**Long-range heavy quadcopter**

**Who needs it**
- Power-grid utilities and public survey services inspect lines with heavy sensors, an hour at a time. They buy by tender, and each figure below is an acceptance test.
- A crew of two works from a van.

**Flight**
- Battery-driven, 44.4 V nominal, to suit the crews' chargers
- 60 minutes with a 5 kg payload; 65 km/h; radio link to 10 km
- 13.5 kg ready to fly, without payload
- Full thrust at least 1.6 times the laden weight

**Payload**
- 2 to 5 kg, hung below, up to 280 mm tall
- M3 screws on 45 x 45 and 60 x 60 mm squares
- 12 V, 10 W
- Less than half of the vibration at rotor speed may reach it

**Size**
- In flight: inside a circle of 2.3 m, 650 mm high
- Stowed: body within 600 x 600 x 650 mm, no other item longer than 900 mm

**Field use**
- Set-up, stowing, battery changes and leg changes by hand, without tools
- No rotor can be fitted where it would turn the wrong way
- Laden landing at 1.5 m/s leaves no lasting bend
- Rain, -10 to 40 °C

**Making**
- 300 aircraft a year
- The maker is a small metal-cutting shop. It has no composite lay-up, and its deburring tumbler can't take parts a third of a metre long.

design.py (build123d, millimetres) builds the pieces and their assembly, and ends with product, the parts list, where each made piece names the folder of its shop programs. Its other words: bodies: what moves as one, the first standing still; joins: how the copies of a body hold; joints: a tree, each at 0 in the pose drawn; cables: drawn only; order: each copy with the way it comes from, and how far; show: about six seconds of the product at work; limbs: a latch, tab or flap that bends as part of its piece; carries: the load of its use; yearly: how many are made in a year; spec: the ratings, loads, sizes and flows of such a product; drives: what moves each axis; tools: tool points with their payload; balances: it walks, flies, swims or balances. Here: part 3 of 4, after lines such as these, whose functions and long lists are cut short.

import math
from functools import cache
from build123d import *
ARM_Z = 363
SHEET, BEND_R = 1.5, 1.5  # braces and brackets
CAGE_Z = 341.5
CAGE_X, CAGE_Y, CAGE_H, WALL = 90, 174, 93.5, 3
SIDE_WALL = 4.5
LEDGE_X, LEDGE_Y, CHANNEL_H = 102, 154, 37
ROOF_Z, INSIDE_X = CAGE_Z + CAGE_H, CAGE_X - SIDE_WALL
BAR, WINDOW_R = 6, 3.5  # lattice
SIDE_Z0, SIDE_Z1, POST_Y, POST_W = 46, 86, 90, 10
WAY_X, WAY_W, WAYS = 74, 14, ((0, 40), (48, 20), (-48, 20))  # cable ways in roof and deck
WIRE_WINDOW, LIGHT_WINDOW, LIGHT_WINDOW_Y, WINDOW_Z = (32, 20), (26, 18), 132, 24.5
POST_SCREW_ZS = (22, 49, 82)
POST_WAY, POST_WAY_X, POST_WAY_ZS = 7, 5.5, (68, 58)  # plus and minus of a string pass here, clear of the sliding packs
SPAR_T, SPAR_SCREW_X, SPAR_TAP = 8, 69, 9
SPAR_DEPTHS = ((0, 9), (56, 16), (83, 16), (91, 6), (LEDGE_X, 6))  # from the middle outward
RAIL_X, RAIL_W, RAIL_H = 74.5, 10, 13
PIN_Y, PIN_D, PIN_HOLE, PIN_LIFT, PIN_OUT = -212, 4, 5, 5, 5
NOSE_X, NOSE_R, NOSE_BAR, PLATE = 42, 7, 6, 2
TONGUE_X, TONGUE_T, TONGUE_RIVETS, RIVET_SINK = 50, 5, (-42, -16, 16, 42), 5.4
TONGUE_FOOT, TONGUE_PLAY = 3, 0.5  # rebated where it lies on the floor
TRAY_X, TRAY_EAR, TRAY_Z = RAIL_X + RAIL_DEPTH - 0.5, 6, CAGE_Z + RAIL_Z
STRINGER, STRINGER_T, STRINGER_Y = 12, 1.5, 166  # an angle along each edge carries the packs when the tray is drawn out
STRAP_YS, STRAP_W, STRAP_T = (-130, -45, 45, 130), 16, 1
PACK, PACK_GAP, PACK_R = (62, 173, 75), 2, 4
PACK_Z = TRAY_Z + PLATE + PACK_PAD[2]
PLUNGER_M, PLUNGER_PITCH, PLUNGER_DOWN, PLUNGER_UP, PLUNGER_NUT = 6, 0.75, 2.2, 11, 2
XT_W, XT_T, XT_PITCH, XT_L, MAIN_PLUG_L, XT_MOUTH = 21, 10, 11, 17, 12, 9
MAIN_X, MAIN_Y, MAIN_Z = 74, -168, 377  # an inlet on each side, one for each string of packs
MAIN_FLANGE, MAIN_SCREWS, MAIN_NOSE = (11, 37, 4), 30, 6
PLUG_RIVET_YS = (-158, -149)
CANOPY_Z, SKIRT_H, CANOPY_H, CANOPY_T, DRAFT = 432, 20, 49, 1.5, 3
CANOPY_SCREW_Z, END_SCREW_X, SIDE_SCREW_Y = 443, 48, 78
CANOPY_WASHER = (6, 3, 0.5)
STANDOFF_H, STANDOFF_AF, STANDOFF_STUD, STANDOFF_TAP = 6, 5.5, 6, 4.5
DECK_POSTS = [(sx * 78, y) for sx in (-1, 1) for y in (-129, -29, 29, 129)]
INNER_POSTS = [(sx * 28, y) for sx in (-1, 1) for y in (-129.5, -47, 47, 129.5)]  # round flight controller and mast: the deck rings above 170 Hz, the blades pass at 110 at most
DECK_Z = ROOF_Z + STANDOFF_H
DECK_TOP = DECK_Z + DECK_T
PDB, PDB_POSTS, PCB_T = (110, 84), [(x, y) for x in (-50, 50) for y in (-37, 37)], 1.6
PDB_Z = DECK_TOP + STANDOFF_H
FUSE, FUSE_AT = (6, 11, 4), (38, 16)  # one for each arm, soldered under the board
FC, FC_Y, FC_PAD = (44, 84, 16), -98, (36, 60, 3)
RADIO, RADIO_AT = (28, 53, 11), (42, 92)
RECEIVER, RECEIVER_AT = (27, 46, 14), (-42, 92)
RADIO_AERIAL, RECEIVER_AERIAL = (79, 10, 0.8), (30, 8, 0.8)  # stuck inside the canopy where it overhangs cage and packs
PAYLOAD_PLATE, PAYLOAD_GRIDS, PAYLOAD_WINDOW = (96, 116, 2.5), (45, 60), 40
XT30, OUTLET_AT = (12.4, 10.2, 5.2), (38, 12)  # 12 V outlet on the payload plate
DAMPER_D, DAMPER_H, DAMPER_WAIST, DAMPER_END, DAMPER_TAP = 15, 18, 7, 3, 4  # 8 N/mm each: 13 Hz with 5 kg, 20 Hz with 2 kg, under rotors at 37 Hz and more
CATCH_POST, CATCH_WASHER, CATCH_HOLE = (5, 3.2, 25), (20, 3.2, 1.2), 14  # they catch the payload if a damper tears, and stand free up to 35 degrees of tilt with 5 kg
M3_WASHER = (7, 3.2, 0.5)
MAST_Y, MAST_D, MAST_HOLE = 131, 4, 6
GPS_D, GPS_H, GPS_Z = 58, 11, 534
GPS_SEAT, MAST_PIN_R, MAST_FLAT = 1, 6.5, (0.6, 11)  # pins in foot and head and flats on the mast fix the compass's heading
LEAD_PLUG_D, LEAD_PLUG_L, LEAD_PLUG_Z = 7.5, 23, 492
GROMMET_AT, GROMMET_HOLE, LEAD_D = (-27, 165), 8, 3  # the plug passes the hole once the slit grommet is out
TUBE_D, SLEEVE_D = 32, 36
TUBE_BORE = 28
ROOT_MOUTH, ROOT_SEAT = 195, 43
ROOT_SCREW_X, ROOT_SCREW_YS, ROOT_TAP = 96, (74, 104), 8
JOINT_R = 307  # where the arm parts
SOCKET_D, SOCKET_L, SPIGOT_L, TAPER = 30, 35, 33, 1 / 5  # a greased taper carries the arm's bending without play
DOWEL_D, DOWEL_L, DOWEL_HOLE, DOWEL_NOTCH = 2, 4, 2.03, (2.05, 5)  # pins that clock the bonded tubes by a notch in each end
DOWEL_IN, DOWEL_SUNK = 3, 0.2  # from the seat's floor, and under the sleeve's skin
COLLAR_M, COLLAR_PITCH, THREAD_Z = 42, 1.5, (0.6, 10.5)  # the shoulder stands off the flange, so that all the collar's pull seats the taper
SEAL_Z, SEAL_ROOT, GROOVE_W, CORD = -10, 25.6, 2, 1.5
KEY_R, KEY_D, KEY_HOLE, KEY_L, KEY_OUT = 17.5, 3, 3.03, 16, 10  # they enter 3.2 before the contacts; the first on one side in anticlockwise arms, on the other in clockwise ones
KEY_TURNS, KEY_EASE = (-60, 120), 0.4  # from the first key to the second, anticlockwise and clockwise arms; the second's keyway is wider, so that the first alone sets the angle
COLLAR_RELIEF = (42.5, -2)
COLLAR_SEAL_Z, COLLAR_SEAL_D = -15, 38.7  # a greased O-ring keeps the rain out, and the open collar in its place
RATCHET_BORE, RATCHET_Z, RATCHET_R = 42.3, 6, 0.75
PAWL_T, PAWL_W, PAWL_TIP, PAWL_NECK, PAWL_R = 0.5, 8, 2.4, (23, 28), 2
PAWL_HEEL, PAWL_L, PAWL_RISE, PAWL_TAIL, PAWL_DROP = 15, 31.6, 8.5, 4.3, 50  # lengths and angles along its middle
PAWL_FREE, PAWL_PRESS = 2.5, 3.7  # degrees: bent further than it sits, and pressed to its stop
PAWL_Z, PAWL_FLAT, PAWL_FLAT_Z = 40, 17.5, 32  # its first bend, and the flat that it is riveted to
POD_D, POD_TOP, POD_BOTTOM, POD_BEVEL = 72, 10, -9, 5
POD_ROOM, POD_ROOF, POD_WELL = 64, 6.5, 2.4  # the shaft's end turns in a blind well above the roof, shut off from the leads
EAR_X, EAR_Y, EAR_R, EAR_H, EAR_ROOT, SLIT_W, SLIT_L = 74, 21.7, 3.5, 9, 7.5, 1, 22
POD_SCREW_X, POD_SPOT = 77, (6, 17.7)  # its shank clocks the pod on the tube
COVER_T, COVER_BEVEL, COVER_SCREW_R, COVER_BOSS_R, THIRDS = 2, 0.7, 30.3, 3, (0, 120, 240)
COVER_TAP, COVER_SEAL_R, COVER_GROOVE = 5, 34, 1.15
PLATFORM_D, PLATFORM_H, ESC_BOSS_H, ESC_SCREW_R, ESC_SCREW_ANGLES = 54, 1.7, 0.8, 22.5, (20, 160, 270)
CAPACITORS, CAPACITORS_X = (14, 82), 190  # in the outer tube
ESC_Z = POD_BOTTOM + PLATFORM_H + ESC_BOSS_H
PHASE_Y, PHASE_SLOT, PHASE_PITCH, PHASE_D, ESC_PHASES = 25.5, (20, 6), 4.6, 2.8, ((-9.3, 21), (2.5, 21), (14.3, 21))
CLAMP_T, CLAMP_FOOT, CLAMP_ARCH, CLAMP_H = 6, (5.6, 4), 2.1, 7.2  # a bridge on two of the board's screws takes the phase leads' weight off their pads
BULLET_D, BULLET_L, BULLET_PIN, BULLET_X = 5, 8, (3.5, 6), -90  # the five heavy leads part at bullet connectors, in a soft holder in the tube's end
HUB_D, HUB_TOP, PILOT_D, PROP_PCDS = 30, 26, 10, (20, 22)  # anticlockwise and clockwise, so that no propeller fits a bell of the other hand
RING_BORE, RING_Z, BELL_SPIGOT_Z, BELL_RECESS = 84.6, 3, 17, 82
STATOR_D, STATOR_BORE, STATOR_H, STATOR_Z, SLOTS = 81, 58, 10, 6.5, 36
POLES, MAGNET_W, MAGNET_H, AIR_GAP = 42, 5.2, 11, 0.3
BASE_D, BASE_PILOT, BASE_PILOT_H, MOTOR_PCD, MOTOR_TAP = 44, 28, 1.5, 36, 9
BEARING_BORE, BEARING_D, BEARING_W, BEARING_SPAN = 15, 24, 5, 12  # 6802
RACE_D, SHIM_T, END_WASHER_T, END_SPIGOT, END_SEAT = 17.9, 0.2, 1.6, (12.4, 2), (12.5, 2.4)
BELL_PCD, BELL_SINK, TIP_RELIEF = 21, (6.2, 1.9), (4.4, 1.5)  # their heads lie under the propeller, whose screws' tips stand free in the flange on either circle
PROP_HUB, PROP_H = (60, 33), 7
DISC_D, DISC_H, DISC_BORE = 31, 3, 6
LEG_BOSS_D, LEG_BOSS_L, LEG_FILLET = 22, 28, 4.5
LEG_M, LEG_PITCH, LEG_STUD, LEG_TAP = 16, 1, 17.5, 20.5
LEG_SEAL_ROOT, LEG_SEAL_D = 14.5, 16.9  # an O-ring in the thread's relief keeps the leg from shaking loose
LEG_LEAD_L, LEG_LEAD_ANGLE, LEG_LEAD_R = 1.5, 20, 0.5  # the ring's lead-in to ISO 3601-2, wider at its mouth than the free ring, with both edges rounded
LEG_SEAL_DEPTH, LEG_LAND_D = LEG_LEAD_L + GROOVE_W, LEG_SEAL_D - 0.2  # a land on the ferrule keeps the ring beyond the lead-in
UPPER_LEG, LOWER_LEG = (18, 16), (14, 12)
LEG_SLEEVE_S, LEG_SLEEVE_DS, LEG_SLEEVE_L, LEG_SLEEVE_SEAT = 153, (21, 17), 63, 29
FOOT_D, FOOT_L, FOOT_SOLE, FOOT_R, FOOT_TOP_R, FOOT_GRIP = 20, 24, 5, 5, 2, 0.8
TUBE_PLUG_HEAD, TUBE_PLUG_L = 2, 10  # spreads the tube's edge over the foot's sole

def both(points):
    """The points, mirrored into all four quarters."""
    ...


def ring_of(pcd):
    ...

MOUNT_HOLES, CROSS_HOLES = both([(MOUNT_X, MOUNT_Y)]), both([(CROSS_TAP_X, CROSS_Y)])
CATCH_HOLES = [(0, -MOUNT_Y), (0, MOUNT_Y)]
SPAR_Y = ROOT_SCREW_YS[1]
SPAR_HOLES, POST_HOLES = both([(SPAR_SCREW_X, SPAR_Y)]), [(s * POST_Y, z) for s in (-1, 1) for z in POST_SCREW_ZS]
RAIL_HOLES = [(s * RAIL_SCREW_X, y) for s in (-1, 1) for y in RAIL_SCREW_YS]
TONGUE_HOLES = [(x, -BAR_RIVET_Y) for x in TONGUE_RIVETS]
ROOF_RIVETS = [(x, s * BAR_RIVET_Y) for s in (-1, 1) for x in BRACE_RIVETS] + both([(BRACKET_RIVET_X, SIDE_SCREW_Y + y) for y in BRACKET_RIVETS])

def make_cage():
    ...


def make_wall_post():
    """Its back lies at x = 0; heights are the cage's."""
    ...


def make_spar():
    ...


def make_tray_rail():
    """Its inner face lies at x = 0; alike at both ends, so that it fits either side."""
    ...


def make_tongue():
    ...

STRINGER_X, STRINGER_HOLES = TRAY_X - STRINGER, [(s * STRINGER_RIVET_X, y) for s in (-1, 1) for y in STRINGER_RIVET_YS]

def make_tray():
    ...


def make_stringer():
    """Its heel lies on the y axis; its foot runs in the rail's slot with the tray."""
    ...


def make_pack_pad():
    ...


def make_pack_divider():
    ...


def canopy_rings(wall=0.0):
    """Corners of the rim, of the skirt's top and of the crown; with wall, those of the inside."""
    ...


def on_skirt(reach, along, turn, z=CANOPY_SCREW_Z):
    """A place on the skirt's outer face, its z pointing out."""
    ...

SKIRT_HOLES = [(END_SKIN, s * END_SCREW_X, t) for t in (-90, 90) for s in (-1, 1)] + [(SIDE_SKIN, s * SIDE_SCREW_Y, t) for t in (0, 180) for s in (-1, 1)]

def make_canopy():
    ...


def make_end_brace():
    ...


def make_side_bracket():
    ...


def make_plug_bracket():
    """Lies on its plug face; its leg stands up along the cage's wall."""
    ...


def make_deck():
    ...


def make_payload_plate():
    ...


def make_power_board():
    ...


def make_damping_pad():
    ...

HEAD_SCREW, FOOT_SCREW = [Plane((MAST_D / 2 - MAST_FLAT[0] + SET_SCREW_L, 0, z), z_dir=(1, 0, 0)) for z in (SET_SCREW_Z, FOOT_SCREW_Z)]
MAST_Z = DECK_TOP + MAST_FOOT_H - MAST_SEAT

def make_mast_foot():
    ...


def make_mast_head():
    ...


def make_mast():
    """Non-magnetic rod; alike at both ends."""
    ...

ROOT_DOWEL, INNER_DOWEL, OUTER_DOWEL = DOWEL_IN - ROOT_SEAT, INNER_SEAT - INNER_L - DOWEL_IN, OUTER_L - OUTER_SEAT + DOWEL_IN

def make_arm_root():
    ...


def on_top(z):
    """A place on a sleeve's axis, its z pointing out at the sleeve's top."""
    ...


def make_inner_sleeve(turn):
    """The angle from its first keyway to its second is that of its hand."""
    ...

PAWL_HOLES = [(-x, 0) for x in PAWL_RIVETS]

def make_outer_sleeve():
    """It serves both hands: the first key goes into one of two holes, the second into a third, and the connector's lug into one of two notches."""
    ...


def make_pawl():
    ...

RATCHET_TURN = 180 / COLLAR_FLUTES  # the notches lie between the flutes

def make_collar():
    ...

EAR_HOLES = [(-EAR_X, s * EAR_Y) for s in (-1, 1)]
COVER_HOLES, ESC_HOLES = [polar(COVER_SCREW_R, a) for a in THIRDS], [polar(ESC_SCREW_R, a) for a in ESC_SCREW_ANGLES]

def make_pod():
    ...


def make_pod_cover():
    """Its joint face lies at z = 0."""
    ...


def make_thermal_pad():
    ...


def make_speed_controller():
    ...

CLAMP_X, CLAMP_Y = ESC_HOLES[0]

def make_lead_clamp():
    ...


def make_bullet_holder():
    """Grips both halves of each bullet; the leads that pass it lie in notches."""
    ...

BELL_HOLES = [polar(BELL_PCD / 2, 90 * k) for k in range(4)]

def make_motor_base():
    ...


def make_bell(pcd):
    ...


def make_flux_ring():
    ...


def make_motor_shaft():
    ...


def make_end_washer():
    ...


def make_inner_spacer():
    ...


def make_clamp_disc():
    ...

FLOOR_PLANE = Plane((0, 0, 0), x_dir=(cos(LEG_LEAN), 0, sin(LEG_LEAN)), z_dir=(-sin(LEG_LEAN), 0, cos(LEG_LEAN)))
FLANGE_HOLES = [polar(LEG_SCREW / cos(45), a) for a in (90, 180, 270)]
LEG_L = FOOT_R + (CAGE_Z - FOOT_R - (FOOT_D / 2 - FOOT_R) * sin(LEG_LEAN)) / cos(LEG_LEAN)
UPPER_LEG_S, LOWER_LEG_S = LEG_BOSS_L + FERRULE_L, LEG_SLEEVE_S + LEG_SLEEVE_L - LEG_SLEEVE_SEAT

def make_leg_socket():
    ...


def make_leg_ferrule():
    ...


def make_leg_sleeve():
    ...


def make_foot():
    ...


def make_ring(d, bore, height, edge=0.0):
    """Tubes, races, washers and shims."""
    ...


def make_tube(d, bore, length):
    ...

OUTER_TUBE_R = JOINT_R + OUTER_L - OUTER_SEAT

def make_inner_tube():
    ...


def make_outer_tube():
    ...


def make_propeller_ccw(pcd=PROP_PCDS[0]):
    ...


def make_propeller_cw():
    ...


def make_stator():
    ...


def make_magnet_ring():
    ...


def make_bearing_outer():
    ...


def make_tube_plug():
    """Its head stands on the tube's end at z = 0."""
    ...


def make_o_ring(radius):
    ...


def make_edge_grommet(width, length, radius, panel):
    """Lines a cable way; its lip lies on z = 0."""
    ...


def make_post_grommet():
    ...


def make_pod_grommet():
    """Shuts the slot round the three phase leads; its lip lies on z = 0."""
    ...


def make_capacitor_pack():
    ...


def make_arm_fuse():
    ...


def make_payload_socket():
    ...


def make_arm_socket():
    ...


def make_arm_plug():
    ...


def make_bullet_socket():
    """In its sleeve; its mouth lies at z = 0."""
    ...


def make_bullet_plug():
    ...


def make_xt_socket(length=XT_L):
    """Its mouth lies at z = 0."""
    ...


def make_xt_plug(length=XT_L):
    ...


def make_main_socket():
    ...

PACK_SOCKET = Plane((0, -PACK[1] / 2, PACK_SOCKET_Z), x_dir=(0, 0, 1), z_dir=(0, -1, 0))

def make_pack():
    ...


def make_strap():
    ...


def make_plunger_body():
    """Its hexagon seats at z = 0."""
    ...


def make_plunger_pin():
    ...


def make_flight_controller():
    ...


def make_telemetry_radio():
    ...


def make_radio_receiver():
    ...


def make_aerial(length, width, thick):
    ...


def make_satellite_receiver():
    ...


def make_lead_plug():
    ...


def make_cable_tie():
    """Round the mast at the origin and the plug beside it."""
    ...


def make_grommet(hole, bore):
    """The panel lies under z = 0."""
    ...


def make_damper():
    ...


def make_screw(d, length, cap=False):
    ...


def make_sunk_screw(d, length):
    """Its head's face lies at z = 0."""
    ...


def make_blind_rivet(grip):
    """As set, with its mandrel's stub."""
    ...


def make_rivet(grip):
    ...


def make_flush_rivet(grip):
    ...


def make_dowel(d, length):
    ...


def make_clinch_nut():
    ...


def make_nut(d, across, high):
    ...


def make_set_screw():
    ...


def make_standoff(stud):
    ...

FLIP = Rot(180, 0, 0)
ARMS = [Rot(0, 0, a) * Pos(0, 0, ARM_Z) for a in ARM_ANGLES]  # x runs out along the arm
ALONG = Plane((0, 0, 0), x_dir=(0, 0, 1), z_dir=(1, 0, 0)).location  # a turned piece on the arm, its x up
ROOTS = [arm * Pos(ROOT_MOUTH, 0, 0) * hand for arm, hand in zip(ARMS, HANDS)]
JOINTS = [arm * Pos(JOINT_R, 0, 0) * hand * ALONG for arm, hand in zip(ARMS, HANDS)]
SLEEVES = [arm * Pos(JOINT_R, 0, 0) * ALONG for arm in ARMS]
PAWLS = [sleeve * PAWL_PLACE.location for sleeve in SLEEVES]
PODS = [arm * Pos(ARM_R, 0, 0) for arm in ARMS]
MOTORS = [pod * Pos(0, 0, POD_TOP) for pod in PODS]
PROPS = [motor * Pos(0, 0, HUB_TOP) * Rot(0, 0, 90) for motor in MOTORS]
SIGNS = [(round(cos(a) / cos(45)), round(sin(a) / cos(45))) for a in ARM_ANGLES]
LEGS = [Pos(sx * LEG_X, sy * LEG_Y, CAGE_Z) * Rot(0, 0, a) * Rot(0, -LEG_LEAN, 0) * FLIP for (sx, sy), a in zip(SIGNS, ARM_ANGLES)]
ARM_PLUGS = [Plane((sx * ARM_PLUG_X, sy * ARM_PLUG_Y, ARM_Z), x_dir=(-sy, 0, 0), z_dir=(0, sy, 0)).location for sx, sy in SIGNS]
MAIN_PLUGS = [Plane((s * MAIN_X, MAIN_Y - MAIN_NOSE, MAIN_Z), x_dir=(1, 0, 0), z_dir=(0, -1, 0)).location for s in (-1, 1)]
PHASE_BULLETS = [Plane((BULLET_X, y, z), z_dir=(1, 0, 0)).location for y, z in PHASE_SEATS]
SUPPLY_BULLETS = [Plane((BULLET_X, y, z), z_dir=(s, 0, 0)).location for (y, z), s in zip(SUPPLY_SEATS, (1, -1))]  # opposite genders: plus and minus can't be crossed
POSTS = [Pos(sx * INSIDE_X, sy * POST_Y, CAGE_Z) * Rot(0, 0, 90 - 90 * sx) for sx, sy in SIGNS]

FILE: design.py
ROOT_SCREWS = [Pos(sx * ROOT_SCREW_X, sy * y, ARM_Z) * side * Pos(0, 0, CHANNEL_H / 2 + WALL) for sx, sy in SIGNS for y, side in (*[(y, Location()) for y in ROOT_SCREW_YS], (ROOT_SCREW_YS[0], FLIP))]
PACKS = [Pos(sx * (PACK[0] + PACK_GAP) / 2, sy * (PACK[1] + PACK_GAP) / 2, PACK_Z) * Rot(0, 0, 90 + 90 * sy) for sy in (-1, 1) for sx in (-1, 1)]
DIVIDERS = [Pos(0, s * (PACK[1] + PACK_GAP) / 2, PACK_Z + PACK[2] / 2) * Rot(0, 0, 90 * s) * Rot(90, 0, 0) for s in (-1, 1, 0)]
CANOPY_SCREWS = [on_skirt(*hole) for hole in SKIRT_HOLES]
PAYLOAD_Z = CAGE_Z - DAMPER_H - PAYLOAD_PLATE[2]
LEAD_PLUG_X = -(MAST_D + LEAD_PLUG_D) / 2
MAST_BASE, MAST_TOP = Pos(0, MAST_Y, DECK_TOP), Pos(0, MAST_Y, GPS_Z + GPS_SEAT) * FLIP
LOWER_LEG_END = LEG_L - FOOT_SOLE - TUBE_PLUG_HEAD
DECK_SCREWS = [Pos(x, y, z) for posts, z in ((DECK_POSTS + INNER_POSTS, DECK_TOP), (PDB_POSTS, PDB_Z + PCB_T)) for x, y in posts]
CAPACITORS_Z = (TUBE_BORE - CAPACITORS[0]) / 2


def placed(piece, frames, *inside):
    """A copy in each frame, at each of the places inside it."""
    return [frame * place * piece for frame in frames for place in inside or [Location()]]


def at(points, z):
    return [Pos(x, y, z) for x, y in points]


def on_wall(side, y, z):
    """A place on the inside of a side wall, its z pointing in."""
    return Plane((side * INSIDE_X, y, z), x_dir=(0, 1, 0), z_dir=(-side, 0, 0)).location


def up(z):
    return Pos(0, 0, z)


def on_facet(side, ring):
    """The middle of a facet inside the canopy, on its skirt (ring 0) or bevel (1): x runs level, z points in."""
    (a, b), (c, d) = [[Vector(*points[k], CANOPY_Z + z) for k in (side - 1, side)] for points, z in canopy_rings(CANOPY_T)[ring:ring + 2]]
    return Plane((a + b + c + d) / 4, x_dir=b - a, z_dir=(c - a).cross(b - a)).location


# Telemetry across the tail; the receiver's two at opposite corners and square to each other
AERIALS = [on_facet(8, 1), on_facet(9, 0), on_facet(1, 1) * Rot(0, 0, 90)]
DOWEL_SEAT = up(SLEEVE_D / 2 - DOWEL_SUNK - DOWEL_L)


if __name__ == "__main__":
    assembly = Compound(children=[
        up(CAGE_Z) * make_cage(),  # Cage-1
        up(CAGE_Z + WALL + TONGUE_FOOT - TONGUE_T) * make_tongue(),  # Tongue-1
        *placed(make_wall_post(), POSTS),  # Wall post
        *placed(make_sunk_screw(3, 12), POSTS, *[Pos(SIDE_WALL, 0, z) * Rot(0, 90, 0) for z in POST_SCREW_ZS]),  # Post screw
        *placed(make_spar(), at([(0, s * SPAR_Y + SPAR_T / 2) for s in (-1, 1)], CAGE_Z), Rot(90, 0, 0)),  # Spar
        *placed(make_screw(4, 10), at(SPAR_HOLES, CAGE_Z + WALL)),  # Spar screw
        *placed(make_screw(4, 16), at([(sx * ROOT_SCREW_X, sy * SPAR_Y) for sx, sy in SIGNS], CAGE_Z - SPAR_DEPTHS[-1][1]), FLIP),  # Spar end screw
        *placed(make_end_brace(), [Rot(0, 0, t) for t in (-90, 90)], up(ROOF_Z)),  # End brace
        *placed(make_side_bracket(), [Rot(0, 0, t) for t in (0, 180)], *at([(0, -SIDE_SCREW_Y), (0, SIDE_SCREW_Y)], ROOF_Z)),  # Side bracket
        *placed(make_clinch_nut(), CANOPY_SCREWS, up(-CANOPY_T - SHEET) * FLIP),  # Clinch nut
        *placed(make_plug_bracket(), [Pos(0, MAIN_Y, MAIN_Z) * Rot(0, t, 0) * Rot(-90, 0, 0) for t in (180, 0)]),  # Plug bracket
        *placed(make_tray_rail(), [Rot(0, 0, t) for t in (180, 0)], Pos(RAIL_X, 0, CAGE_Z + WALL)),  # Tray rail
        *placed(make_screw(3, 10), at(RAIL_HOLES, CAGE_Z), FLIP),  # Rail screw
        *placed(make_flush_rivet(WALL + TONGUE_FOOT), at(TONGUE_HOLES, CAGE_Z + WALL + TONGUE_FOOT)),  # Tongue rivet
        *placed(make_rivet(WALL + SHEET), at(ROOF_RIVETS, ROOF_Z + SHEET)),  # Bracket rivet
        *placed(make_rivet(SIDE_WALL + SHEET), [Pos(s * CAGE_X, y, MAIN_Z) * Rot(0, 90 * s, 0) for s in (-1, 1) for y in PLUG_RIVET_YS]),  # Wall rivet
        *placed(make_main_socket(), MAIN_PLUGS),  # Main socket
        *placed(make_xt_plug(MAIN_PLUG_L), MAIN_PLUGS),  # Main plug
        *placed(make_screw(2.5, 5), MAIN_PLUGS, *at([(0, -MAIN_SCREWS / 2), (0, MAIN_SCREWS / 2)], -MAIN_NOSE)),  # Socket screw
        *placed(make_xt_socket(), ARM_PLUGS),  # Channel socket
        *placed(make_xt_plug(), ARM_PLUGS),  # Channel plug
        *placed(make_edge_grommet(WAY_W, WAYS[0][1], WINDOW_R, WALL), at([(s * WAY_X, 0) for s in (-1, 1)], ROOF_Z)),  # Long roof grommet
        *placed(make_edge_grommet(WAY_W, WAYS[1][1], WINDOW_R, WALL), at(both([(WAY_X, WAYS[1][0])]), ROOF_Z)),  # Short roof grommet
        *placed(make_edge_grommet(*WIRE_WINDOW, WINDOW_R, SIDE_WALL), [on_wall(s, 0, CAGE_Z + WINDOW_Z) for s in (-1, 1)]),  # Side grommet
        *placed(make_post_grommet(), [Pos(s * (INSIDE_X - POST_WAY_X), -POST_Y - POST_W / 2, CAGE_Z + z) for s in (-1, 1) for z in POST_WAY_ZS], Rot(90, 0, 0)),  # Post grommet
        up(CANOPY_Z) * make_canopy(),  # Canopy-1
        *placed(make_ring(*CANOPY_WASHER), CANOPY_SCREWS),  # Canopy washer
        *placed(make_screw(3, 6), CANOPY_SCREWS, up(CANOPY_WASHER[2])),  # Canopy screw
        Pos(*GROMMET_AT, CANOPY_Z + CANOPY_H) * make_grommet(GROMMET_HOLE, LEAD_D),  # Lead grommet-1
        Pos(0, MAST_Y, CANOPY_Z + CANOPY_H) * make_grommet(MAST_HOLE, MAST_D),  # Mast grommet-1
        *placed(make_standoff(STANDOFF_STUD), at(DECK_POSTS, ROOF_Z) + at(PDB_POSTS, DECK_TOP)),  # Standoff
        *placed(make_standoff(WALL), at(INNER_POSTS, ROOF_Z)),  # Flush standoff
        up(DECK_Z) * make_deck(),  # Deck-1
        *placed(make_nut(3, 5.5, 2.4), at(PDB_POSTS, DECK_Z), FLIP),  # Standoff nut
        up(PDB_Z) * make_power_board(),  # Power board-1
        *placed(make_arm_fuse(), at(both([FUSE_AT]), PDB_Z)),  # Arm fuse
        *placed(make_ring(*M3_WASHER), DECK_SCREWS),  # Deck washer
        *placed(make_screw(3, 6), DECK_SCREWS, up(M3_WASHER[2])),  # Deck screw
        Pos(0, FC_Y, DECK_TOP) * make_damping_pad(),  # Damping pad-1
        Pos(0, FC_Y, DECK_TOP + FC_PAD[2]) * make_flight_controller(),  # Flight controller-1
        Pos(*RADIO_AT, DECK_TOP) * make_telemetry_radio(),  # Telemetry radio-1
        Pos(*RECEIVER_AT, DECK_TOP) * make_radio_receiver(),  # Radio receiver-1
        AERIALS[0] * make_aerial(*RADIO_AERIAL),  # Telemetry aerial-1
        *placed(make_aerial(*RECEIVER_AERIAL), AERIALS[1:]),  # Receiver aerial
        MAST_BASE * make_mast_foot(),  # Mast foot-1
        *placed(make_dowel(DOWEL_D, DOWEL_L), [MAST_BASE, MAST_TOP], Pos(0, MAST_PIN_R, -DOWEL_L / 2)),  # Mast pin
        Pos(0, MAST_Y, DECK_Z) * FLIP * make_screw(3, 8),  # Mast screw-1
        Pos(0, MAST_Y, MAST_Z) * make_mast(),  # Mast-1
        MAST_TOP * make_mast_head(),  # Mast head-1
        *placed(make_set_screw(), [MAST_TOP * HEAD_SCREW.location, MAST_BASE * FOOT_SCREW.location]),  # Set screw
        Pos(0, MAST_Y, GPS_Z) * make_satellite_receiver(),  # Satellite receiver-1
        Pos(LEAD_PLUG_X, MAST_Y, LEAD_PLUG_Z) * make_lead_plug(),  # Lead plug-1
        Pos(0, MAST_Y, LEAD_PLUG_Z + LEAD_PLUG_L / 2) * make_cable_tie(),  # Cable tie-1
        *placed(make_damper(), at(MOUNT_HOLES, CAGE_Z - DAMPER_H)),  # Payload damper
        up(PAYLOAD_Z) * make_payload_plate(),  # Payload plate-1
        *placed(make_screw(4, 6), at(MOUNT_HOLES, CAGE_Z + WALL) + [p * FLIP for p in at(MOUNT_HOLES, PAYLOAD_Z)]),  # Damper screw
        *placed(make_ring(*CATCH_POST), at(CATCH_HOLES, CAGE_Z), FLIP),  # Catch post
        *placed(make_ring(*CATCH_WASHER), at(CATCH_HOLES, CAGE_Z - CATCH_POST[2]), FLIP),  # Catch washer
        *placed(make_screw(3, 30), at(CATCH_HOLES, CAGE_Z - CATCH_POST[2] - CATCH_WASHER[2]), FLIP),  # Catch screw
        Pos(*OUTLET_AT, CAGE_Z - DAMPER_H) * make_payload_socket(),  # Payload socket-1
        up(TRAY_Z) * make_tray(),  # Tray-1
        *placed(make_stringer(), [Rot(0, 0, t) for t in (180, 0)], Pos(STRINGER_X, 0, TRAY_Z + PLATE)),  # Stringer
        *placed(make_rivet(PLATE + STRINGER_T), at(STRINGER_HOLES, TRAY_Z + PLATE + STRINGER_T)),  # Stringer rivet
        *placed(make_pack_pad(), at([(0, y) for y in STRAP_YS], TRAY_Z + PLATE)),  # Pack pad
        *placed(make_pack(), PACKS),  # Battery pack
        *placed(make_pack_divider(), DIVIDERS, up(-PACK_GAP / 2)),  # Pack divider
        *placed(make_xt_plug(MAIN_PLUG_L), PACKS, PACK_SOCKET.location),  # Pack plug
        *placed(make_strap(), at([(0, y) for y in STRAP_YS], TRAY_Z)),  # Strap
        Pos(0, PIN_Y, TRAY_Z + PLATE) * make_plunger_body(),  # Plunger body-1
        Pos(0, PIN_Y, TRAY_Z + PLATE) * make_plunger_pin(),  # Plunger pin-1
        Pos(0, PIN_Y, TRAY_Z) * FLIP * make_nut(PLUNGER_M, 10, PLUNGER_NUT),  # Plunger nut-1
        *placed(make_leg_socket(), LEGS),  # Leg socket
        *placed(make_screw(4, 8), [leg * FLOOR_PLANE.location for leg in LEGS], *[p * FLIP for p in at(FLANGE_HOLES, -WALL)]),  # Leg screw
        *placed(make_leg_ferrule(), LEGS, up(LEG_BOSS_L)),  # Leg ferrule
        *placed(make_o_ring((LEG_SEAL_ROOT + CORD) / 2), LEGS, up(LEG_BOSS_L - LEG_LEAD_L - GROOVE_W / 2)),  # Leg seal
        *placed(make_tube(*UPPER_LEG, LEG_SLEEVE_S + LEG_SLEEVE_SEAT - UPPER_LEG_S), LEGS, up(UPPER_LEG_S)),  # Upper leg tube
        *placed(make_leg_sleeve(), LEGS, up(LEG_SLEEVE_S)),  # Leg sleeve
        *placed(make_tube(*LOWER_LEG, LOWER_LEG_END - LOWER_LEG_S), LEGS, up(LOWER_LEG_S)),  # Lower leg tube
        *placed(make_tube_plug(), LEGS, up(LOWER_LEG_END)),  # Tube plug
        *placed(make_foot(), LEGS, up(LEG_L - FOOT_L)),  # Foot
        *placed(make_arm_root(), ROOTS),  # Arm root
        *placed(make_dowel(DOWEL_D, DOWEL_L), [root * Pos(ROOT_DOWEL, 0, 0) for root in ROOTS], DOWEL_SEAT),  # Root pin
        *placed(make_dowel(DOWEL_D, DOWEL_L), [frame * on_top(z).location for pair in zip(JOINTS, SLEEVES) for frame, z in zip(pair, (INNER_DOWEL, OUTER_DOWEL))], DOWEL_SEAT),  # Sleeve pin
        *placed(make_screw(4, 10), ROOT_SCREWS),  # Root screw
        *placed(make_inner_tube(), JOINTS, up(ROOT_MOUTH - ROOT_SEAT - JOINT_R)),  # Inner tube
        *placed(make_inner_sleeve(KEY_TURNS[0]), JOINTS[::2]),  # Inner sleeve CCW
        *placed(make_inner_sleeve(KEY_TURNS[1]), JOINTS[1::2]),  # Inner sleeve CW
        *placed(make_arm_socket(), JOINTS, up(-SOCKET_L)),  # Arm socket
        *placed(make_collar(), JOINTS, Rot(0, 0, -RATCHET_TURN)),  # Collar
        *placed(make_o_ring((COLLAR_SEAL_D - CORD) / 2), JOINTS, up(COLLAR_SEAL_Z)),  # Collar seal
        *placed(make_outer_sleeve(), SLEEVES),  # Outer sleeve
        *placed(make_pawl(), PAWLS),  # Pawl
        *placed(make_blind_rivet(PAWL_T + PAWL_FLAT - TUBE_BORE / 2), PAWLS, *at(PAWL_HOLES, PAWL_T)),  # Pawl rivet
        *placed(make_arm_plug(), JOINTS, up(-SPIGOT_L)),  # Arm plug
        *placed(make_o_ring((SEAL_ROOT + CORD) / 2), JOINTS, up(SEAL_Z)),  # Arm seal
        *placed(make_dowel(KEY_D, KEY_L), [joint * Rot(0, 0, a) for joint, turn in zip(JOINTS, 2 * KEY_TURNS) for a in (0, turn)], Pos(0, KEY_R, -KEY_OUT)),  # Arm key
        *placed(make_outer_tube(), ARMS, Pos(OUTER_TUBE_R, 0, 0) * ALONG),  # Outer tube
        *placed(make_capacitor_pack(), PODS, Pos(-CAPACITORS_X, 0, CAPACITORS_Z) * Rot(0, -90, 0)),  # Capacitor pack
        *placed(make_pod(), PODS),  # Pod
        *placed(make_screw(2.5, 4), PODS, Pos(-POD_SCREW_X, 0, POD_SPOT[1])),  # Pod screw
        *placed(make_screw(3, 8, cap=True), PODS, *at(EAR_HOLES, EAR_H / 2)),  # Clamp screw
        *placed(make_pod_grommet(), PODS, Pos(0, PHASE_Y, POD_TOP)),  # Pod grommet
        *placed(make_pod_cover(), PODS, up(POD_BOTTOM)),  # Pod cover
        *placed(make_o_ring(COVER_SEAL_R), PODS, up(POD_BOTTOM - COVER_GROOVE + CORD / 2)),  # Cover seal
        *placed(make_screw(2.5, 6, cap=True), PODS, *[p * FLIP for p in at(COVER_HOLES, POD_BOTTOM - COVER_T)]),  # Cover screw
        *placed(make_thermal_pad(), PODS, up(POD_BOTTOM + PLATFORM_H)),  # Thermal pad
        *placed(make_speed_controller(), PODS, up(ESC_Z)),  # Speed controller
        *placed(make_screw(2.5, 6), PODS, Pos(*ESC_HOLES[2], ESC_Z + PCB_T)),  # Board screw
        *placed(make_lead_clamp(), PODS, Pos(0, CLAMP_Y + CLAMP_T / 2, ESC_Z + PCB_T) * Rot(90, 0, 0)),  # Lead clamp
        *placed(make_screw(2.5, 10), PODS, *at(ESC_HOLES[:2], ESC_Z + PCB_T + CLAMP_FOOT[1])),  # Lead clamp screw
        *placed(make_bullet_holder(), PODS, Plane.YZ.offset(BULLET_X).location),  # Bullet holder
        *placed(make_bullet_socket(), PODS, *PHASE_BULLETS, *SUPPLY_BULLETS),  # Bullet socket
        *placed(make_bullet_plug(), PODS, *PHASE_BULLETS, *SUPPLY_BULLETS),  # Bullet plug
        *placed(make_motor_base(), MOTORS),  # Motor base
        *placed(make_screw(4, 10), PODS, *[p * FLIP for p in at(ring_of(MOTOR_PCD), POD_ROOF)]),  # Motor screw
        *placed(make_stator(), MOTORS, up(STATOR_Z)),  # Stator
        *placed(make_bearing_outer(), MOTORS, up(0), up(BEARING_SPAN)),  # Bearing outer ring
        *placed(make_ring(RACE_D, BEARING_BORE, BEARING_W, 0.3), MOTORS, up(0), up(BEARING_SPAN)),  # Bearing inner ring
        *placed(make_inner_spacer(), MOTORS, up(BEARING_W)),  # Inner spacer
        *placed(make_motor_shaft(), MOTORS),  # Motor shaft
        *placed(make_ring(RACE_D, BEARING_BORE + 0.1, SHIM_T), MOTORS, up(-SHIM_T)),  # Shim
        *placed(make_end_washer(), MOTORS, up(-SHIM_T - END_WASHER_T)),  # End washer
        *placed(make_sunk_screw(4, 10), MOTORS, up(-SHIM_T - END_WASHER_T) * FLIP),  # Shaft screw
        *placed(make_bell(PROP_PCDS[0]), MOTORS[::2]),  # Bell CCW
        *placed(make_bell(PROP_PCDS[1]), MOTORS[1::2]),  # Bell CW
        *placed(make_screw(3, 6), MOTORS, *at(BELL_HOLES, HUB_TOP - BELL_SINK[1])),  # Bell screw
        *placed(make_flux_ring(), MOTORS),  # Flux ring
        *placed(make_magnet_ring(), MOTORS, up(BELL_SPIGOT_Z - MAGNET_H)),  # Magnet ring
        *placed(make_propeller_ccw(), PROPS[::2]),  # Propeller CCW
        *placed(make_propeller_cw(), PROPS[1::2]),  # Propeller CW
        *placed(make_clamp_disc(), [prop * Rot(0, 0, 45 * (k % 2)) for k, prop in enumerate(PROPS)], up(PROP_H)),  # Clamp disc
        *placed(make_screw(3, 16, cap=True), [prop * place for prop, pcd in zip(PROPS, 2 * PROP_PCDS) for place in at(ring_of(pcd), PROP_H + DISC_H)]),  # Propeller screw
    ])


# The product

ARM_NUMBERS = (1, 2, 3, 4)
BLACK, CARBON, STEEL, YELLOW = "#2a2a2c anodised aluminium", "#46474a plastic", "#303032 black zinc steel", "#e8b40c plastic"
AL, AL_SHEET, AL_HARD = "aluminium 6061-T6", "aluminium 5052-H32", "aluminium 7075-T6"
MOTOR = "frameless outrunner motor 8110, 36 slots, 42 magnets, 90 rpm/V, 44.4 V 1400 W, sensorless"
PLUNGER = "ring-pull index plunger M6x0.75, pin 4, travel 5, with its spring"

ARM_CONNECTOR = "round blind-mate connector 18, with a locating lug, two 40 A and two signal contacts, floating"
BULLET = "gold bullet connector 3.5, sleeved, 60 A"


def copies(name, first, last=None):
    return [f"{name}-{n}" for n in range(first, (last or first) + 1)]


def share(name, k, each=1):
    """The copies of a piece that belong to arm or leg k."""
    return copies(name, each * (k - 1) + 1, each * k)


def handed(name, k):
    """The copy on arm k of a piece that is made in two hands."""
    return f"{name} {'CCW' if k % 2 else 'CW'}-{(k + 1) // 2}"


def point(frame, x=0, y=0, z=0):
    return [round(v, 3) for v in (frame * Pos(x, y, z)).position]


def way(frame, x=0, y=0, z=0):
    return [round(v, 5) for v in ((frame * Pos(x, y, z)).position - frame.position).normalized()]


def made(name, material, finish, **more):
    return {name: {"folder": name.lower().replace(" ", "_"), "material": material, "finish": finish, **more}}


def unit(name, bought, material, finish, grams, **more):
    return {name: {"bought": bought, "material": material, "finish": finish, "grams": grams, **more}}


def standard(name, size, finish=STEEL):
    return {name: {"bought": size, "finish": finish}}


def thread(male, d, pitch, z0, z1, x=0, y=0):
    return {"male": male, "d": d, "pitch": pitch, "from": [x, y, z0], "to": [x, y, z1]}


PIECES = {
    **made("Cage", AL, BLACK), **made("Tongue", AL_SHEET, BLACK), **made("Tray rail", "acetal (POM)", "black plastic"), **made("Tray", AL_SHEET, BLACK, threads=[thread(False, PLUNGER_M, PLUNGER_PITCH, PLATE, 0, y=PIN_Y)]),
    **made("Wall post", AL, BLACK), **made("Spar", AL, BLACK), **made("Stringer", AL, BLACK), **made("Pawl", "stainless spring steel 301", "blackened steel", flexible=True),
    **made("Lead clamp", "phenolic laminate", "black plastic"), **made("Bullet holder", "silicone", "white plastic"), **made("End washer", AL_HARD, BLACK),
    **made("End brace", AL_SHEET, BLACK), **made("Side bracket", AL_SHEET, BLACK), **made("Plug bracket", AL_SHEET, BLACK),
    **made("Canopy", "ASA", "#f01212 plastic"), **made("Deck", "phenolic laminate", "black plastic"), **made("Payload plate", "phenolic laminate", "black plastic"),
    **made("Power board", "FR4", "green plastic"), **made("Speed controller", "FR4", "green plastic"),
    **made("Pack pad", "foam", "black foam"), **made("Pack divider", "foam", "black foam"), **made("Damping pad", "foam", "grey foam"), **made("Thermal pad", "silicone", "grey plastic"),
    **made("Mast", "stainless steel 316", "blackened steel"), **made("Mast foot", AL, BLACK), **made("Mast head", AL, BLACK), **made("Arm root", AL, BLACK), **made("Inner sleeve CCW", AL, BLACK), **made("Inner sleeve CW", AL, BLACK),
    **made("Outer sleeve", AL, BLACK, threads=[thread(True, COLLAR_M, COLLAR_PITCH, *THREAD_Z)]),
    **made("Collar", AL, BLACK, threads=[thread(False, COLLAR_M, COLLAR_PITCH, RATCHET_Z, COLLAR_RELIEF[1])]),
    **made("Pod", AL, BLACK), **made("Pod cover", AL, BLACK), **made("Motor base", AL_HARD, BLACK), **made("Bell CCW", AL, BLACK), **made("Bell CW", AL, BLACK),
    **made("Flux ring", "mild steel S235", "black paint"), **made("Motor shaft", "stainless steel 420", "stainless steel"), **made("Inner spacer", AL, "aluminium"),
    **made("Clamp disc", AL, BLACK), **made("Leg sleeve", AL, BLACK), **made("Foot", "silicone", "white plastic"),
    **made("Leg socket", AL, BLACK, threads=[thread(False, LEG_M, LEG_PITCH, LEG_BOSS_L - LEG_SEAL_DEPTH, LEG_BOSS_L - LEG_TAP)]),
    **made("Leg ferrule", AL_HARD, BLACK, threads=[thread(True, LEG_M, LEG_PITCH, -LEG_STUD, -LEG_SEAL_DEPTH)]),
    **unit("Inner tube", "carbon fibre tube 32 x 28, lengthwise plies under a woven skin, 110 GPa, 118 long, notched for the pins", "carbon fibre", CARBON, 34),
    **unit("Outer tube", "carbon fibre tube 32 x 28, lengthwise plies under a woven skin, 110 GPa, 240 long, drilled and notched", "carbon fibre", CARBON, 69),
    **unit("Upper leg tube", "carbon fibre tube 18 x 16, 134 long", "carbon fibre", CARBON, 11),
    **unit("Lower leg tube", "carbon fibre tube 14 x 12, 180 long", "carbon fibre", CARBON, 11),
    **unit("Tube plug", "ribbed end plug for a round tube 14 x 1, polyethylene", "HDPE", "black plastic", 1),
    **unit("Propeller CCW", "carbon propeller 30.5 x 12 inch, anticlockwise, four holes of 3.2 on a 20 mm circle", "carbon fibre", "#6a6b6e plastic", 115),
    **unit("Propeller CW", "carbon propeller 30.5 x 12 inch, clockwise, four holes of 3.2 on a 22 mm circle", "carbon fibre", "#6a6b6e plastic", 115),
    **unit("Stator", MOTOR, "copper", "copper", 135), **unit("Magnet ring", MOTOR, "steel", "nickel", 26),
    **standard("Bearing outer ring", "BEARING 6802 2RS C3", "steel"), **standard("Bearing inner ring", "BEARING 6802 2RS C3", "steel"),
    **unit("Shim", "shim ring 15 x 18 x 0.2, brass", "brass", "brass", 0.13),
    **unit("Battery pack", "lithium-ion battery pack 6S 22.2 V 22 Ah 10C, with fuse, protection, thermistor and an XT90 socket", "plastic", "#2b2b30 plastic", 1885),
    **unit("Pack plug", "XT90 plug, black, 90 A", "PA6", "black plastic", 7),
    **unit("Capacitor pack", "in-line capacitor pack 3 x 470 uF 63 V, low ESR, sleeved, 40 A", "aluminium", "black plastic", 22),
    **unit("Strap", "hook-and-loop strap 16 x 480", "fabric", "black fabric", 6),
    **unit("Plunger body", PLUNGER, "stainless steel", "stainless steel", 3.5, threads=[thread(True, PLUNGER_M, PLUNGER_PITCH, 0, -PLUNGER_DOWN - PLATE)]),
    **unit("Plunger pin", PLUNGER, "stainless steel", "stainless steel", 2.5),
    **unit("Main socket", "XT90-S anti-spark connector, panel mount, 90 A", "PA6", YELLOW, 10, threads=[thread(False, 2.5, 0.45, -MAIN_NOSE - SHEET, -MAIN_NOSE - SHEET - MAIN_FLANGE[2], y=s * MAIN_SCREWS / 2) for s in (-1, 1)]),
    **unit("Main plug", "XT90-S anti-spark connector, panel mount, 90 A", "PA6", YELLOW, 7),
    **unit("Channel socket", "XT90 connector, 90 A", "PA6", YELLOW, 7), **unit("Channel plug", "XT90 connector, 90 A", "PA6", YELLOW, 8),
    **unit("Arm socket", ARM_CONNECTOR, "PA6", "black plastic", 7), **unit("Arm plug", ARM_CONNECTOR, "PA6", "black plastic", 8),
    **unit("Bullet socket", BULLET, "brass", "black plastic", 0.6), **unit("Bullet plug", BULLET, "brass", "black plastic", 0.7),
    **unit("Telemetry aerial", "self-adhesive dipole antenna 915 MHz, 79 x 10, with coaxial lead and plug", "plastic", "black plastic", 1.5),
    **unit("Receiver aerial", "self-adhesive dipole antenna 2.4 GHz, 30 x 8, with coaxial lead and plug", "plastic", "black plastic", 1),
    **unit("Flight controller", "flight controller with gyros, accelerometers and barometer, two supply inputs, 5 V 3 W", "plastic", "dark grey plastic", 45),
    **unit("Telemetry radio", "telemetry radio 915 MHz, 5 V 0.5 W", "plastic", "black plastic", 24),
    **unit("Radio receiver", "radio control receiver 2.4 GHz, 5 V 0.5 W", "plastic", "black plastic", 17),
    **unit("Satellite receiver", "GNSS receiver with compass, lamp and arming switch, 5 V 0.7 W", "plastic", "white plastic", 32),
    **unit("Lead plug", "sealed in-line connector, 6 pins", "plastic", "black plastic", 3),
    **unit("Long roof grommet", "oval rubber edge grommet for a slot 14 x 40", "rubber EPDM", "black rubber", 0.4),
    **unit("Short roof grommet", "oval rubber edge grommet for a slot 14 x 20", "rubber EPDM", "black rubber", 0.25),
    **unit("Pod grommet", "oval sealing grommet for a slot 6 x 20, three leads of 2.8", "rubber EPDM", "black rubber", 0.4),
    **unit("Side grommet", "rubber edge grommet for a slot 20 x 32", "rubber EPDM", "black rubber", 0.5),
    **unit("Post grommet", "flanged rubber sleeve for a hole of 7, 10 long", "rubber EPDM", "black rubber", 0.2),
    **unit("Payload socket", "XT30 connector, 15 A", "PA6", "black plastic", 1),
    **unit("Arm fuse", "surface-mount fuse 60 A, 75 V DC", "plastic", "white plastic", 1),
    **unit("Canopy washer", "EPDM rubber washer 3 x 6 x 0.5, captive on its screw", "rubber EPDM", "black rubber", 0.02),
    **unit("Lead grommet", "slit rubber grommet for an 8 mm hole, 8 x 3, 1.5 mm panel", "rubber", "black rubber", 0.3),
    **unit("Mast grommet", "rubber grommet for a 6 mm hole, 6 x 4, 1.5 mm panel", "rubber", "black rubber", 0.2),
    **unit("Cable tie", "weatherproof black nylon tie, 2.5 wide, 80 N", "PA6", "black plastic", 0.2),
    **unit("Pawl rivet", "blind rivet 2.4 x 6, dome, aluminium, grip 2 to 4, set wet in epoxy", "aluminium", BLACK, 0.15, set=True),
    **unit("Catch post", "aluminium spacer 5 x 3.2, 25 long", "aluminium", BLACK, 0.8),
    **unit("Catch washer", "mudguard washer 3.2 x 20 x 1.2, zinc steel", "steel", STEEL, 2.9),
    **unit("Payload damper", "waisted rubber buffer mount 15 x 18 M4, waist 7, 40 Shore A, 8 N/mm, two tapped holes", "rubber", "black rubber", 5.5, threads=[thread(False, 4, 0.7, 0, DAMPER_TAP), thread(False, 4, 0.7, DAMPER_H, DAMPER_H - DAMPER_TAP)]),
    **{name: piece for name, stud in (("Standoff", STANDOFF_STUD), ("Flush standoff", WALL)) for piece in unit(
        name, f"male-female hexagon standoff M3 x {STANDOFF_H} + {stud}, 5.5 across flats, brass", "brass", "nickel", 1.1 + 0.05 * stud,
        threads=[thread(True, 3, 0.5, 0, -stud), thread(False, 3, 0.5, STANDOFF_H, STANDOFF_H - STANDOFF_TAP)]).values()},
    **unit("Plunger nut", "panel nut M6x0.75, 10 across flats, 2 thick, with thread lock", "stainless steel", "stainless steel", 1, threads=[thread(False, PLUNGER_M, PLUNGER_PITCH, 0, PLUNGER_NUT)]),
    **unit("Tongue rivet", "countersunk solid rivet DIN 661 3 x 10, aluminium, as set", "aluminium", BLACK, 0.2, set=True),
    **standard("Arm seal", "ORING 25x1.5 with silicone grease", "black rubber"), **standard("Cover seal", "ORING 66.5x1.5", "black rubber"),
    **standard("Collar seal", "ORING 35.5x1.5 with silicone grease", "black rubber"), **standard("Leg seal", "ORING 14.5x1.5", "black rubber"),
    **unit("Arm key", "hardened dowel pin ISO 8734 3 x 16, stainless", "stainless steel 420", "stainless steel", 0.9),
    **standard("Root pin", "ISO2338 2x4"), **standard("Sleeve pin", "ISO2338 2x4"), **standard("Mast pin", "ISO2338 2x4"), **standard("Deck washer", "ISO7089 M3", "zinc steel"),
    **standard("Clinch nut", "CLINCH M3", "zinc steel"), **standard("Standoff nut", "ISO4032 M3 with thread lock", "zinc steel"),
    **standard("Rail screw", "ISO7380 M3x10 with nylon patch"), **standard("Bracket rivet", "RIVET 3x4.5", BLACK), **standard("Wall rivet", "RIVET 3x6", BLACK),
    **standard("Stringer rivet", "RIVET 3x3.5", BLACK), **standard("Post screw", "ISO10642 M3x12 with thread lock"), **standard("Spar screw", "ISO7380 M4x10 with thread lock"),
    **standard("Spar end screw", "ISO7380 M4x16 with thread lock"), **standard("Pod screw", "ISO7380 M2.5x4 with sealing thread lock"),
    **standard("Lead clamp screw", "ISO7380 M2.5x10 with sealing thread lock"), **standard("Bell screw", "ISO7380 M3x6 with thread lock"),
    **standard("Socket screw", "ISO7380 M2.5x5 with thread lock"), **standard("Board screw", "ISO7380 M2.5x6 with sealing thread lock"),
    **standard("Cover screw", "ISO4762 M2.5x6 with thread lock and a seal under its head"), **standard("Set screw", "ISO4026 M3x4 with nylon patch"),
    **standard("Canopy screw", "ISO7380 M3x6 with nylon patch"), **standard("Deck screw", "ISO7380 M3x6 with thread lock"), **standard("Mast screw", "ISO7380 M3x8 with thread lock"),
    **standard("Clamp screw", "ISO4762 M3x8 with thread lock"), **standard("Propeller screw", "ISO4762 M3x16 with thread lock"),
    **standard("Damper screw", "ISO7380 M4x6 with thread lock"), **standard("Catch screw", "ISO7380 M3x30 with thread lock"),
    **standard("Leg screw", "ISO7380 M4x8 with thread lock"), **standard("Root screw", "ISO7380 M4x10 with thread lock"), **standard("Motor screw", "ISO7380 M4x10 with thread lock and a seal under its head"), **standard("Shaft screw", "ISO10642 M4x10 with thread lock"),
}

ON_ARM = {"Outer sleeve": 1, "Arm plug": 1, "Arm seal": 1, "Arm key": 2, "Outer tube": 1, "Pod": 1, "Pod screw": 1, "Pod grommet": 1, "Clamp screw": 2, "Pod cover": 1, "Cover seal": 1, "Cover screw": 3,
          "Thermal pad": 1, "Speed controller": 1, "Board screw": 1, "Motor base": 1, "Motor screw": 4, "Stator": 1, "Bearing outer ring": 2, "Capacitor pack": 1, "Bullet socket": 5, "Bullet plug": 5,
          "Bullet holder": 1, "Lead clamp": 1, "Lead clamp screw": 2, "Pawl": 1, "Pawl rivet": 2}
ON_ROTOR = {"Bell screw": 4, "Flux ring": 1, "Magnet ring": 1, "Motor shaft": 1, "Bearing inner ring": 2, "Inner spacer": 1, "Shim": 1, "End washer": 1, "Shaft screw": 1, "Clamp disc": 1, "Propeller screw": 4}
PROPELLERS = ("Propeller CCW-1", "Propeller CW-1", "Propeller CCW-2", "Propeller CW-2")
STRINGER_RIVETS = copies("Stringer rivet", 1, len(STRINGER_HOLES))
BODIES = {"frame": ["Cage-1"], "tray": ["Tray-1", "Plunger body-1", "Plunger nut-1", *copies("Pack divider", 1, 3), *copies("Stringer", 1, 2), *STRINGER_RIVETS,
                                        *[c for name in ("Pack pad", "Battery pack", "Pack plug", "Strap") for c in copies(name, 1, 4)]],
          "tray pin": ["Plunger pin-1"], "main plug 1": ["Main plug-1"], "main plug 2": ["Main plug-2"]}
ROOF_GROMMETS = copies("Long roof grommet", 1, 2) + copies("Short roof grommet", 1, 4)
NUT_CARRIERS = ["End brace-1"] * 2 + ["End brace-2"] * 2 + copies("Side bracket", 1, 4)
JOINS = [
    ["Damping pad-1", "Deck-1", "glue"], ["Flight controller-1", "Damping pad-1", "glue"], ["Telemetry radio-1", "Deck-1", "glue"], ["Radio receiver-1", "Deck-1", "glue"],
    *[[aerial, "Canopy-1", "glue"] for aerial in ("Telemetry aerial-1", *copies("Receiver aerial", 1, 2))],
    ["Satellite receiver-1", "Mast head-1", "glue"], ["Payload socket-1", "Payload plate-1", "glue"],
    *[[f"{a}-{k}", b, "glue"] for k in ARM_NUMBERS for a, b in (("Channel socket", "Cage-1"), ("Pack pad", "Tray-1"), ("Arm fuse", "Power board-1"))],
    *[[f"Pack divider-{n}", f"Battery pack-{k}", "glue"] for n, k in enumerate((1, 3, 1), 1)],
    ["Mast pin-1", "Mast foot-1", "glue"], ["Mast pin-2", "Mast head-1", "glue"],
    *[[grommet, "Cage-1", "glue"] for grommet in ROOF_GROMMETS + copies("Side grommet", 1, 2)],
    *[[grommet, post, "glue"] for n, post in enumerate(("Wall post-1", "Wall post-4"), 1) for grommet in share("Post grommet", n, 2)],
    ["Cable tie-1", "Mast-1", "tie"], ["Cable tie-1", "Lead plug-1", "tie"], ["Lead grommet-1", "Canopy-1", "snap"], ["Mast grommet-1", "Canopy-1", "snap"],
    *[[f"Clinch nut-{n}", carrier, "press"] for n, carrier in enumerate(NUT_CARRIERS, 1)],
]
TURNS_OFF = 360 * (RATCHET_Z - THREAD_Z[0]) / COLLAR_PITCH
AXES, DRIVES, LIMBS = [], [], []
for k, arm, joint, motor, pawl in zip(ARM_NUMBERS, ARMS, JOINTS, MOTORS, PAWLS):
    BODIES[f"arm {k}"] = [c for name, each in ON_ARM.items() for c in share(name, k, each)] + [f"Sleeve pin-{2 * k}"]
    BODIES[f"collar {k}"] = [f"Collar-{k}", f"Collar seal-{k}"]
    BODIES[f"rotor {k}"] = [handed("Bell", k)] + [c for name, each in ON_ROTOR.items() for c in share(name, k, each)] + [PROPELLERS[k - 1]]
    JOINS += [[f"{a}-{k}", f"{b}-{k}", how] for a, b, how in (
        ("Root pin", "Arm root", "glue"), ("Inner tube", "Arm root", "glue"), ("Arm plug", "Outer sleeve", "glue"),
        ("Outer tube", "Outer sleeve", "glue"), ("Capacitor pack", "Outer tube", "glue"), ("Pod", "Outer tube", "clamp"), ("Pod grommet", "Pod", "glue"),
        ("Bullet holder", "Outer tube", "press"), ("Stator", "Motor base", "glue"), ("Magnet ring", "Flux ring", "glue"),
        ("Upper leg tube", "Leg ferrule", "glue"), ("Upper leg tube", "Leg sleeve", "glue"), ("Lower leg tube", "Leg sleeve", "glue"), ("Tube plug", "Lower leg tube", "press"), ("Foot", "Lower leg tube", "press"),
    )]
    JOINS += [[pin, sleeve, "glue"] for pin, sleeve in zip(share("Sleeve pin", k, 2), (handed("Inner sleeve", k), f"Outer sleeve-{k}"))]
    JOINS += [[f"Inner tube-{k}", handed("Inner sleeve", k), "glue"], [f"Arm socket-{k}", handed("Inner sleeve", k), "glue"], [f"Flux ring-{k}", handed("Bell", k), "glue"]]
    JOINS += [[key, f"Outer sleeve-{k}", "glue"] for key in share("Arm key", k, 2)]
    JOINS += [[f"Motor base-{k}", f"Pod-{k}", "glue"]]
    JOINS += [[ring, f"Motor base-{k}", "press"] for ring in share("Bearing outer ring", k, 2)]
    JOINS += [[half, f"Bullet holder-{k}", "press"] for half in share("Bullet socket", k, 5) + share("Bullet plug", k, 5)]
    JOINS += [[f"Pack plug-{k}", f"Battery pack-{k}", "press"]]
    JOINS += [[f"Strap-{k}", held, "tie"] for held in ["Tray-1", *share("Battery pack", (k + 1) // 2, 2)]]
    AXES += [
        {"name": f"arm {k}", "type": "slide", "on": "frame", "moves": f"arm {k}", "at": point(joint), "axis": way(arm, 1), "range": [0, 50], "comes_out": True,
         "after": {f"pawl {k}": PAWL_PRESS, f"collar {k}": TURNS_OFF}, "holds_by": [f"Collar-{k}", handed("Inner sleeve", k)]},
        {"name": f"collar {k}", "type": "screw", "on": f"arm {k}", "moves": f"collar {k}", "at": point(joint), "axis": way(arm, -1), "pitch": COLLAR_PITCH, "range": [0, TURNS_OFF], "comes_out": True,
         "after": {f"pawl {k}": PAWL_PRESS}, "holds_by": [f"Pawl-{k}", f"Collar-{k}"]},
        {"name": f"rotor {k}", "type": "hinge", "on": f"arm {k}", "moves": f"rotor {k}", "at": point(motor), "axis": [0, 0, 1]},
    ]
    LIMBS.append({"name": f"pawl {k}", "of": f"Pawl-{k}", "box": [[0, -PAWL_W, -PAWL_W], [PAWL_L + PAWL_TAIL, PAWL_W, PAWL_W]], "at": point(pawl, z=PAWL_T / 2), "axis": way(pawl, y=1), "range": [0, PAWL_PRESS]})
    DRIVES.append({"joint": f"rotor {k}", "by": [f"Stator-{k}", f"Magnet ring-{k}"], "rated": 2.2, "peak": 3.5, "speed": 3300 * 6})
AXES += [
    {"name": "tray", "type": "slide", "on": "frame", "moves": "tray", "at": [0, 0, TRAY_Z], "axis": [0, -1, 0], "range": [0, 2 * CAGE_Y], "comes_out": True, "after": {"tray pin": PIN_LIFT, "main plug 1": MAIN_PLUG_L, "main plug 2": MAIN_PLUG_L},
     "holds_by": ["Plunger pin-1", "Tongue-1"]},
    {"name": "tray pin", "type": "slide", "on": "tray", "moves": "tray pin", "at": [0, PIN_Y, TRAY_Z], "axis": [0, 0, 1], "range": [0, PIN_LIFT], "holds_by": ["Plunger pin-1", "Plunger body-1"]},
    # The main plugs hang on the tray's harness and are pulled before the tray
    *[{"name": f"main plug {n}", "type": "slide", "on": "tray", "moves": f"main plug {n}", "at": point(place), "axis": [0, -1, 0], "range": [0, MAIN_PLUG_L], "comes_out": True,
       "holds_by": [f"Main plug-{n}", f"Main socket-{n}"]} for n, place in enumerate(MAIN_PLUGS, 1)],
]


def put(names, towards=None, travel=30, **more):
    step = {"put": [names] if isinstance(names, str) else names, **more}
    return {**step, "from": towards, "travel": travel} if towards else step


ABOVE, BELOW, AHEAD, BEHIND = [0, 0, 1], [0, 0, -1], [0, -1, 0], [0, 1, 0]


def body_steps():
    steps = [put("Cage-1"), put("Tongue-1", AHEAD), put(copies("Tongue rivet", 1, 4), ABOVE)]
    for carrier in dict.fromkeys(NUT_CARRIERS):
        nuts = [put(f"Clinch nut-{n}", way(place, z=-1), 4) for n, (place, owner) in enumerate(zip(CANOPY_SCREWS, NUT_CARRIERS), 1) if owner == carrier]
        steps += [{"group": carrier.lower(), "steps": [put(carrier), *nuts]}, put(f"@{carrier.lower()}", ABOVE)]
    steps += [put(copies("Bracket rivet", 1, 16), ABOVE), put(ROOF_GROMMETS, ABOVE), put("Side grommet-1", [1, 0, 0]), put("Side grommet-2", [-1, 0, 0])]
    steps += [put(copies("Spar", 1, 2), BELOW), put(copies("Spar screw", 1, 4), ABOVE, 12)]
    steps += [put(copies("Leg socket", 1, 4), BELOW), put(copies("Leg screw", 1, 12), ABOVE, 12)]
    steps += [put(f"Tray rail-{n}", path=[[0, 0, 3], [-20 * s, 0, 0], [0, -2 * CAGE_Y - 40, 0]]) for n, s in ((1, -1), (2, 1))] + [put(copies("Rail screw", 1, 10), BELOW, 14)]
    for k, (sx, sy) in zip(ARM_NUMBERS, SIGNS):
        steps += [put(f"Wall post-{k}", path=[[-20 * sx, 0, 0], [0, CAGE_Y * sy, 0]]), put(share("Post screw", k, 3), [sx, 0, 0], 14)]
    steps += [put(copies("Post grommet", 1, 4), AHEAD, 12)]
    for n, s in ((1, -1), (2, 1)):
        steps += [{"group": f"inlet {n}", "steps": [put(f"Plug bracket-{n}"), put(f"Main socket-{n}", BEHIND), put(share("Socket screw", n, 2), AHEAD)]},
                  put(f"@inlet {n}", AHEAD, 40), put(share("Wall rivet", n, 2), [s, 0, 0], 8)]
    steps += [put(copies("Payload damper", 1, 4), BELOW), put(copies("Damper screw", 1, 4), ABOVE, 12), put("Payload plate-1", BELOW), put(copies("Damper screw", 5, 8), BELOW),
              *[put(copies(f"Catch {name}", 1, 2), BELOW) for name in ("post", "washer", "screw")], put("Payload socket-1", [1, 0, 0])]
    for k, arm, (sx, sy) in zip(ARM_NUMBERS, ARMS, SIGNS):
        screws = share("Root screw", k, 3)
        out, back = way(arm, 1), way(arm, -1)
        collar = {"group": f"collar {k}", "steps": [put(f"Collar-{k}"), put(f"Collar seal-{k}", out)]}
        pin_side = way(JOINTS[k - 1], 1)
        # The stub is bonded on the bench, where its leads are drawn through the root and the channel plug is soldered on
        stub = {"group": f"stub {k}", "steps": [put(handed("Inner sleeve", k)), put(f"Arm socket-{k}", out, 40), put(f"Sleeve pin-{2 * k - 1}", pin_side), collar, put(f"@collar {k}", back, 80),
                                                put(f"Inner tube-{k}", back, 50), put(f"Arm root-{k}", back, 50), put(f"Root pin-{k}", pin_side)]}
        steps += [stub, put(f"@stub {k}", path=[[0, -6 * sy, 0], [30 * sx, 0, 0]]), put(screws[:2], ABOVE, 14), put([screws[2], f"Spar end screw-{k}"], BELOW, 20),
                  put([f"Channel socket-{k}", f"Channel plug-{k}"], [sx, 0, 0])]
    return steps


def arm_steps(k):
    out, back = way(ARMS[k - 1], 1), way(ARMS[k - 1], -1)
    lower, upper = zip(share("Bearing outer ring", k, 2), share("Bearing inner ring", k, 2))
    rotor = [put(handed("Bell", k)), put(f"Motor shaft-{k}", BELOW), put(share("Bell screw", k, 4), ABOVE), put(f"Flux ring-{k}", BELOW), put(f"Magnet ring-{k}", BELOW)]
    motor = [put(f"Motor base-{k}"), put(list(upper), ABOVE), put(f"Inner spacer-{k}", BELOW), put(list(lower), BELOW), put(f"Stator-{k}", ABOVE),
             {"group": f"bell {k}", "steps": rotor}, put(f"@bell {k}", ABOVE), put(f"Shim-{k}", BELOW), put(f"End washer-{k}", BELOW), put(f"Shaft screw-{k}", BELOW)]
    cover = [put(f"Pod cover-{k}"), put(f"Cover seal-{k}", ABOVE), put(f"Thermal pad-{k}", ABOVE), put(f"Speed controller-{k}", ABOVE), put(f"Lead clamp-{k}", ABOVE),
             put([f"Board screw-{k}", *share("Lead clamp screw", k, 2)], ABOVE)]
    # Arm plug, capacitor pack and their leads are soldered on the bench, and go in together through the spigot
    tube = [put(f"Outer sleeve-{k}"), put(share("Arm key", k, 2), back), put(f"Arm seal-{k}", back, 40), put(f"Sleeve pin-{2 * k}", ABOVE), put(f"Outer tube-{k}", out, 50),
            put(f"Pawl-{k}", BELOW), put(share("Pawl rivet", k, 2), BELOW),
            put(f"Capacitor pack-{k}", path=[[0, 0, -CAPACITORS_Z], [200 * v for v in back]]), put(f"Arm plug-{k}", back)]
    # The leads are drawn out through the pod's neck as the cover closes, so no slack stays in the pod; the bullets are joined in the open, before the tube goes on
    sockets, plugs = share("Bullet socket", k, 5), share("Bullet plug", k, 5)
    bullets = [put(f"Bullet holder-{k}"), put(sockets[:4], back, 14), put(sockets[4], out, 14), put(plugs[:4], out, 16), put(plugs[4], back, 16)]
    return [{"group": f"arm {k}", "steps": [
        put(f"Pod-{k}"), put(f"Pod grommet-{k}", ABOVE), {"group": f"motor {k}", "steps": motor}, put(f"@motor {k}", ABOVE), put(share("Motor screw", k, 4), BELOW),
        {"group": f"cover {k}", "steps": cover}, put(f"@cover {k}", BELOW), put(share("Cover screw", k, 3), BELOW), {"group": f"bullets {k}", "steps": bullets}, put(f"@bullets {k}", back),
        {"group": f"tube {k}", "steps": tube}, put(f"@tube {k}", back, 60), put([f"Pod screw-{k}", *share("Clamp screw", k, 2)], ABOVE)]}, put(f"@arm {k}", out, 60)]


def leg_steps(k):
    down = way(LEGS[k - 1], z=1)
    parts = [put(f"Leg ferrule-{k}"), put(f"Leg seal-{k}", way(LEGS[k - 1], z=-1))]
    parts += [put(f"{name}-{k}", down, 35) for name in ("Upper leg tube", "Leg sleeve", "Lower leg tube", "Tube plug", "Foot")]
    return [{"group": f"leg {k}", "steps": parts}, put(f"@leg {k}", down, 20)]
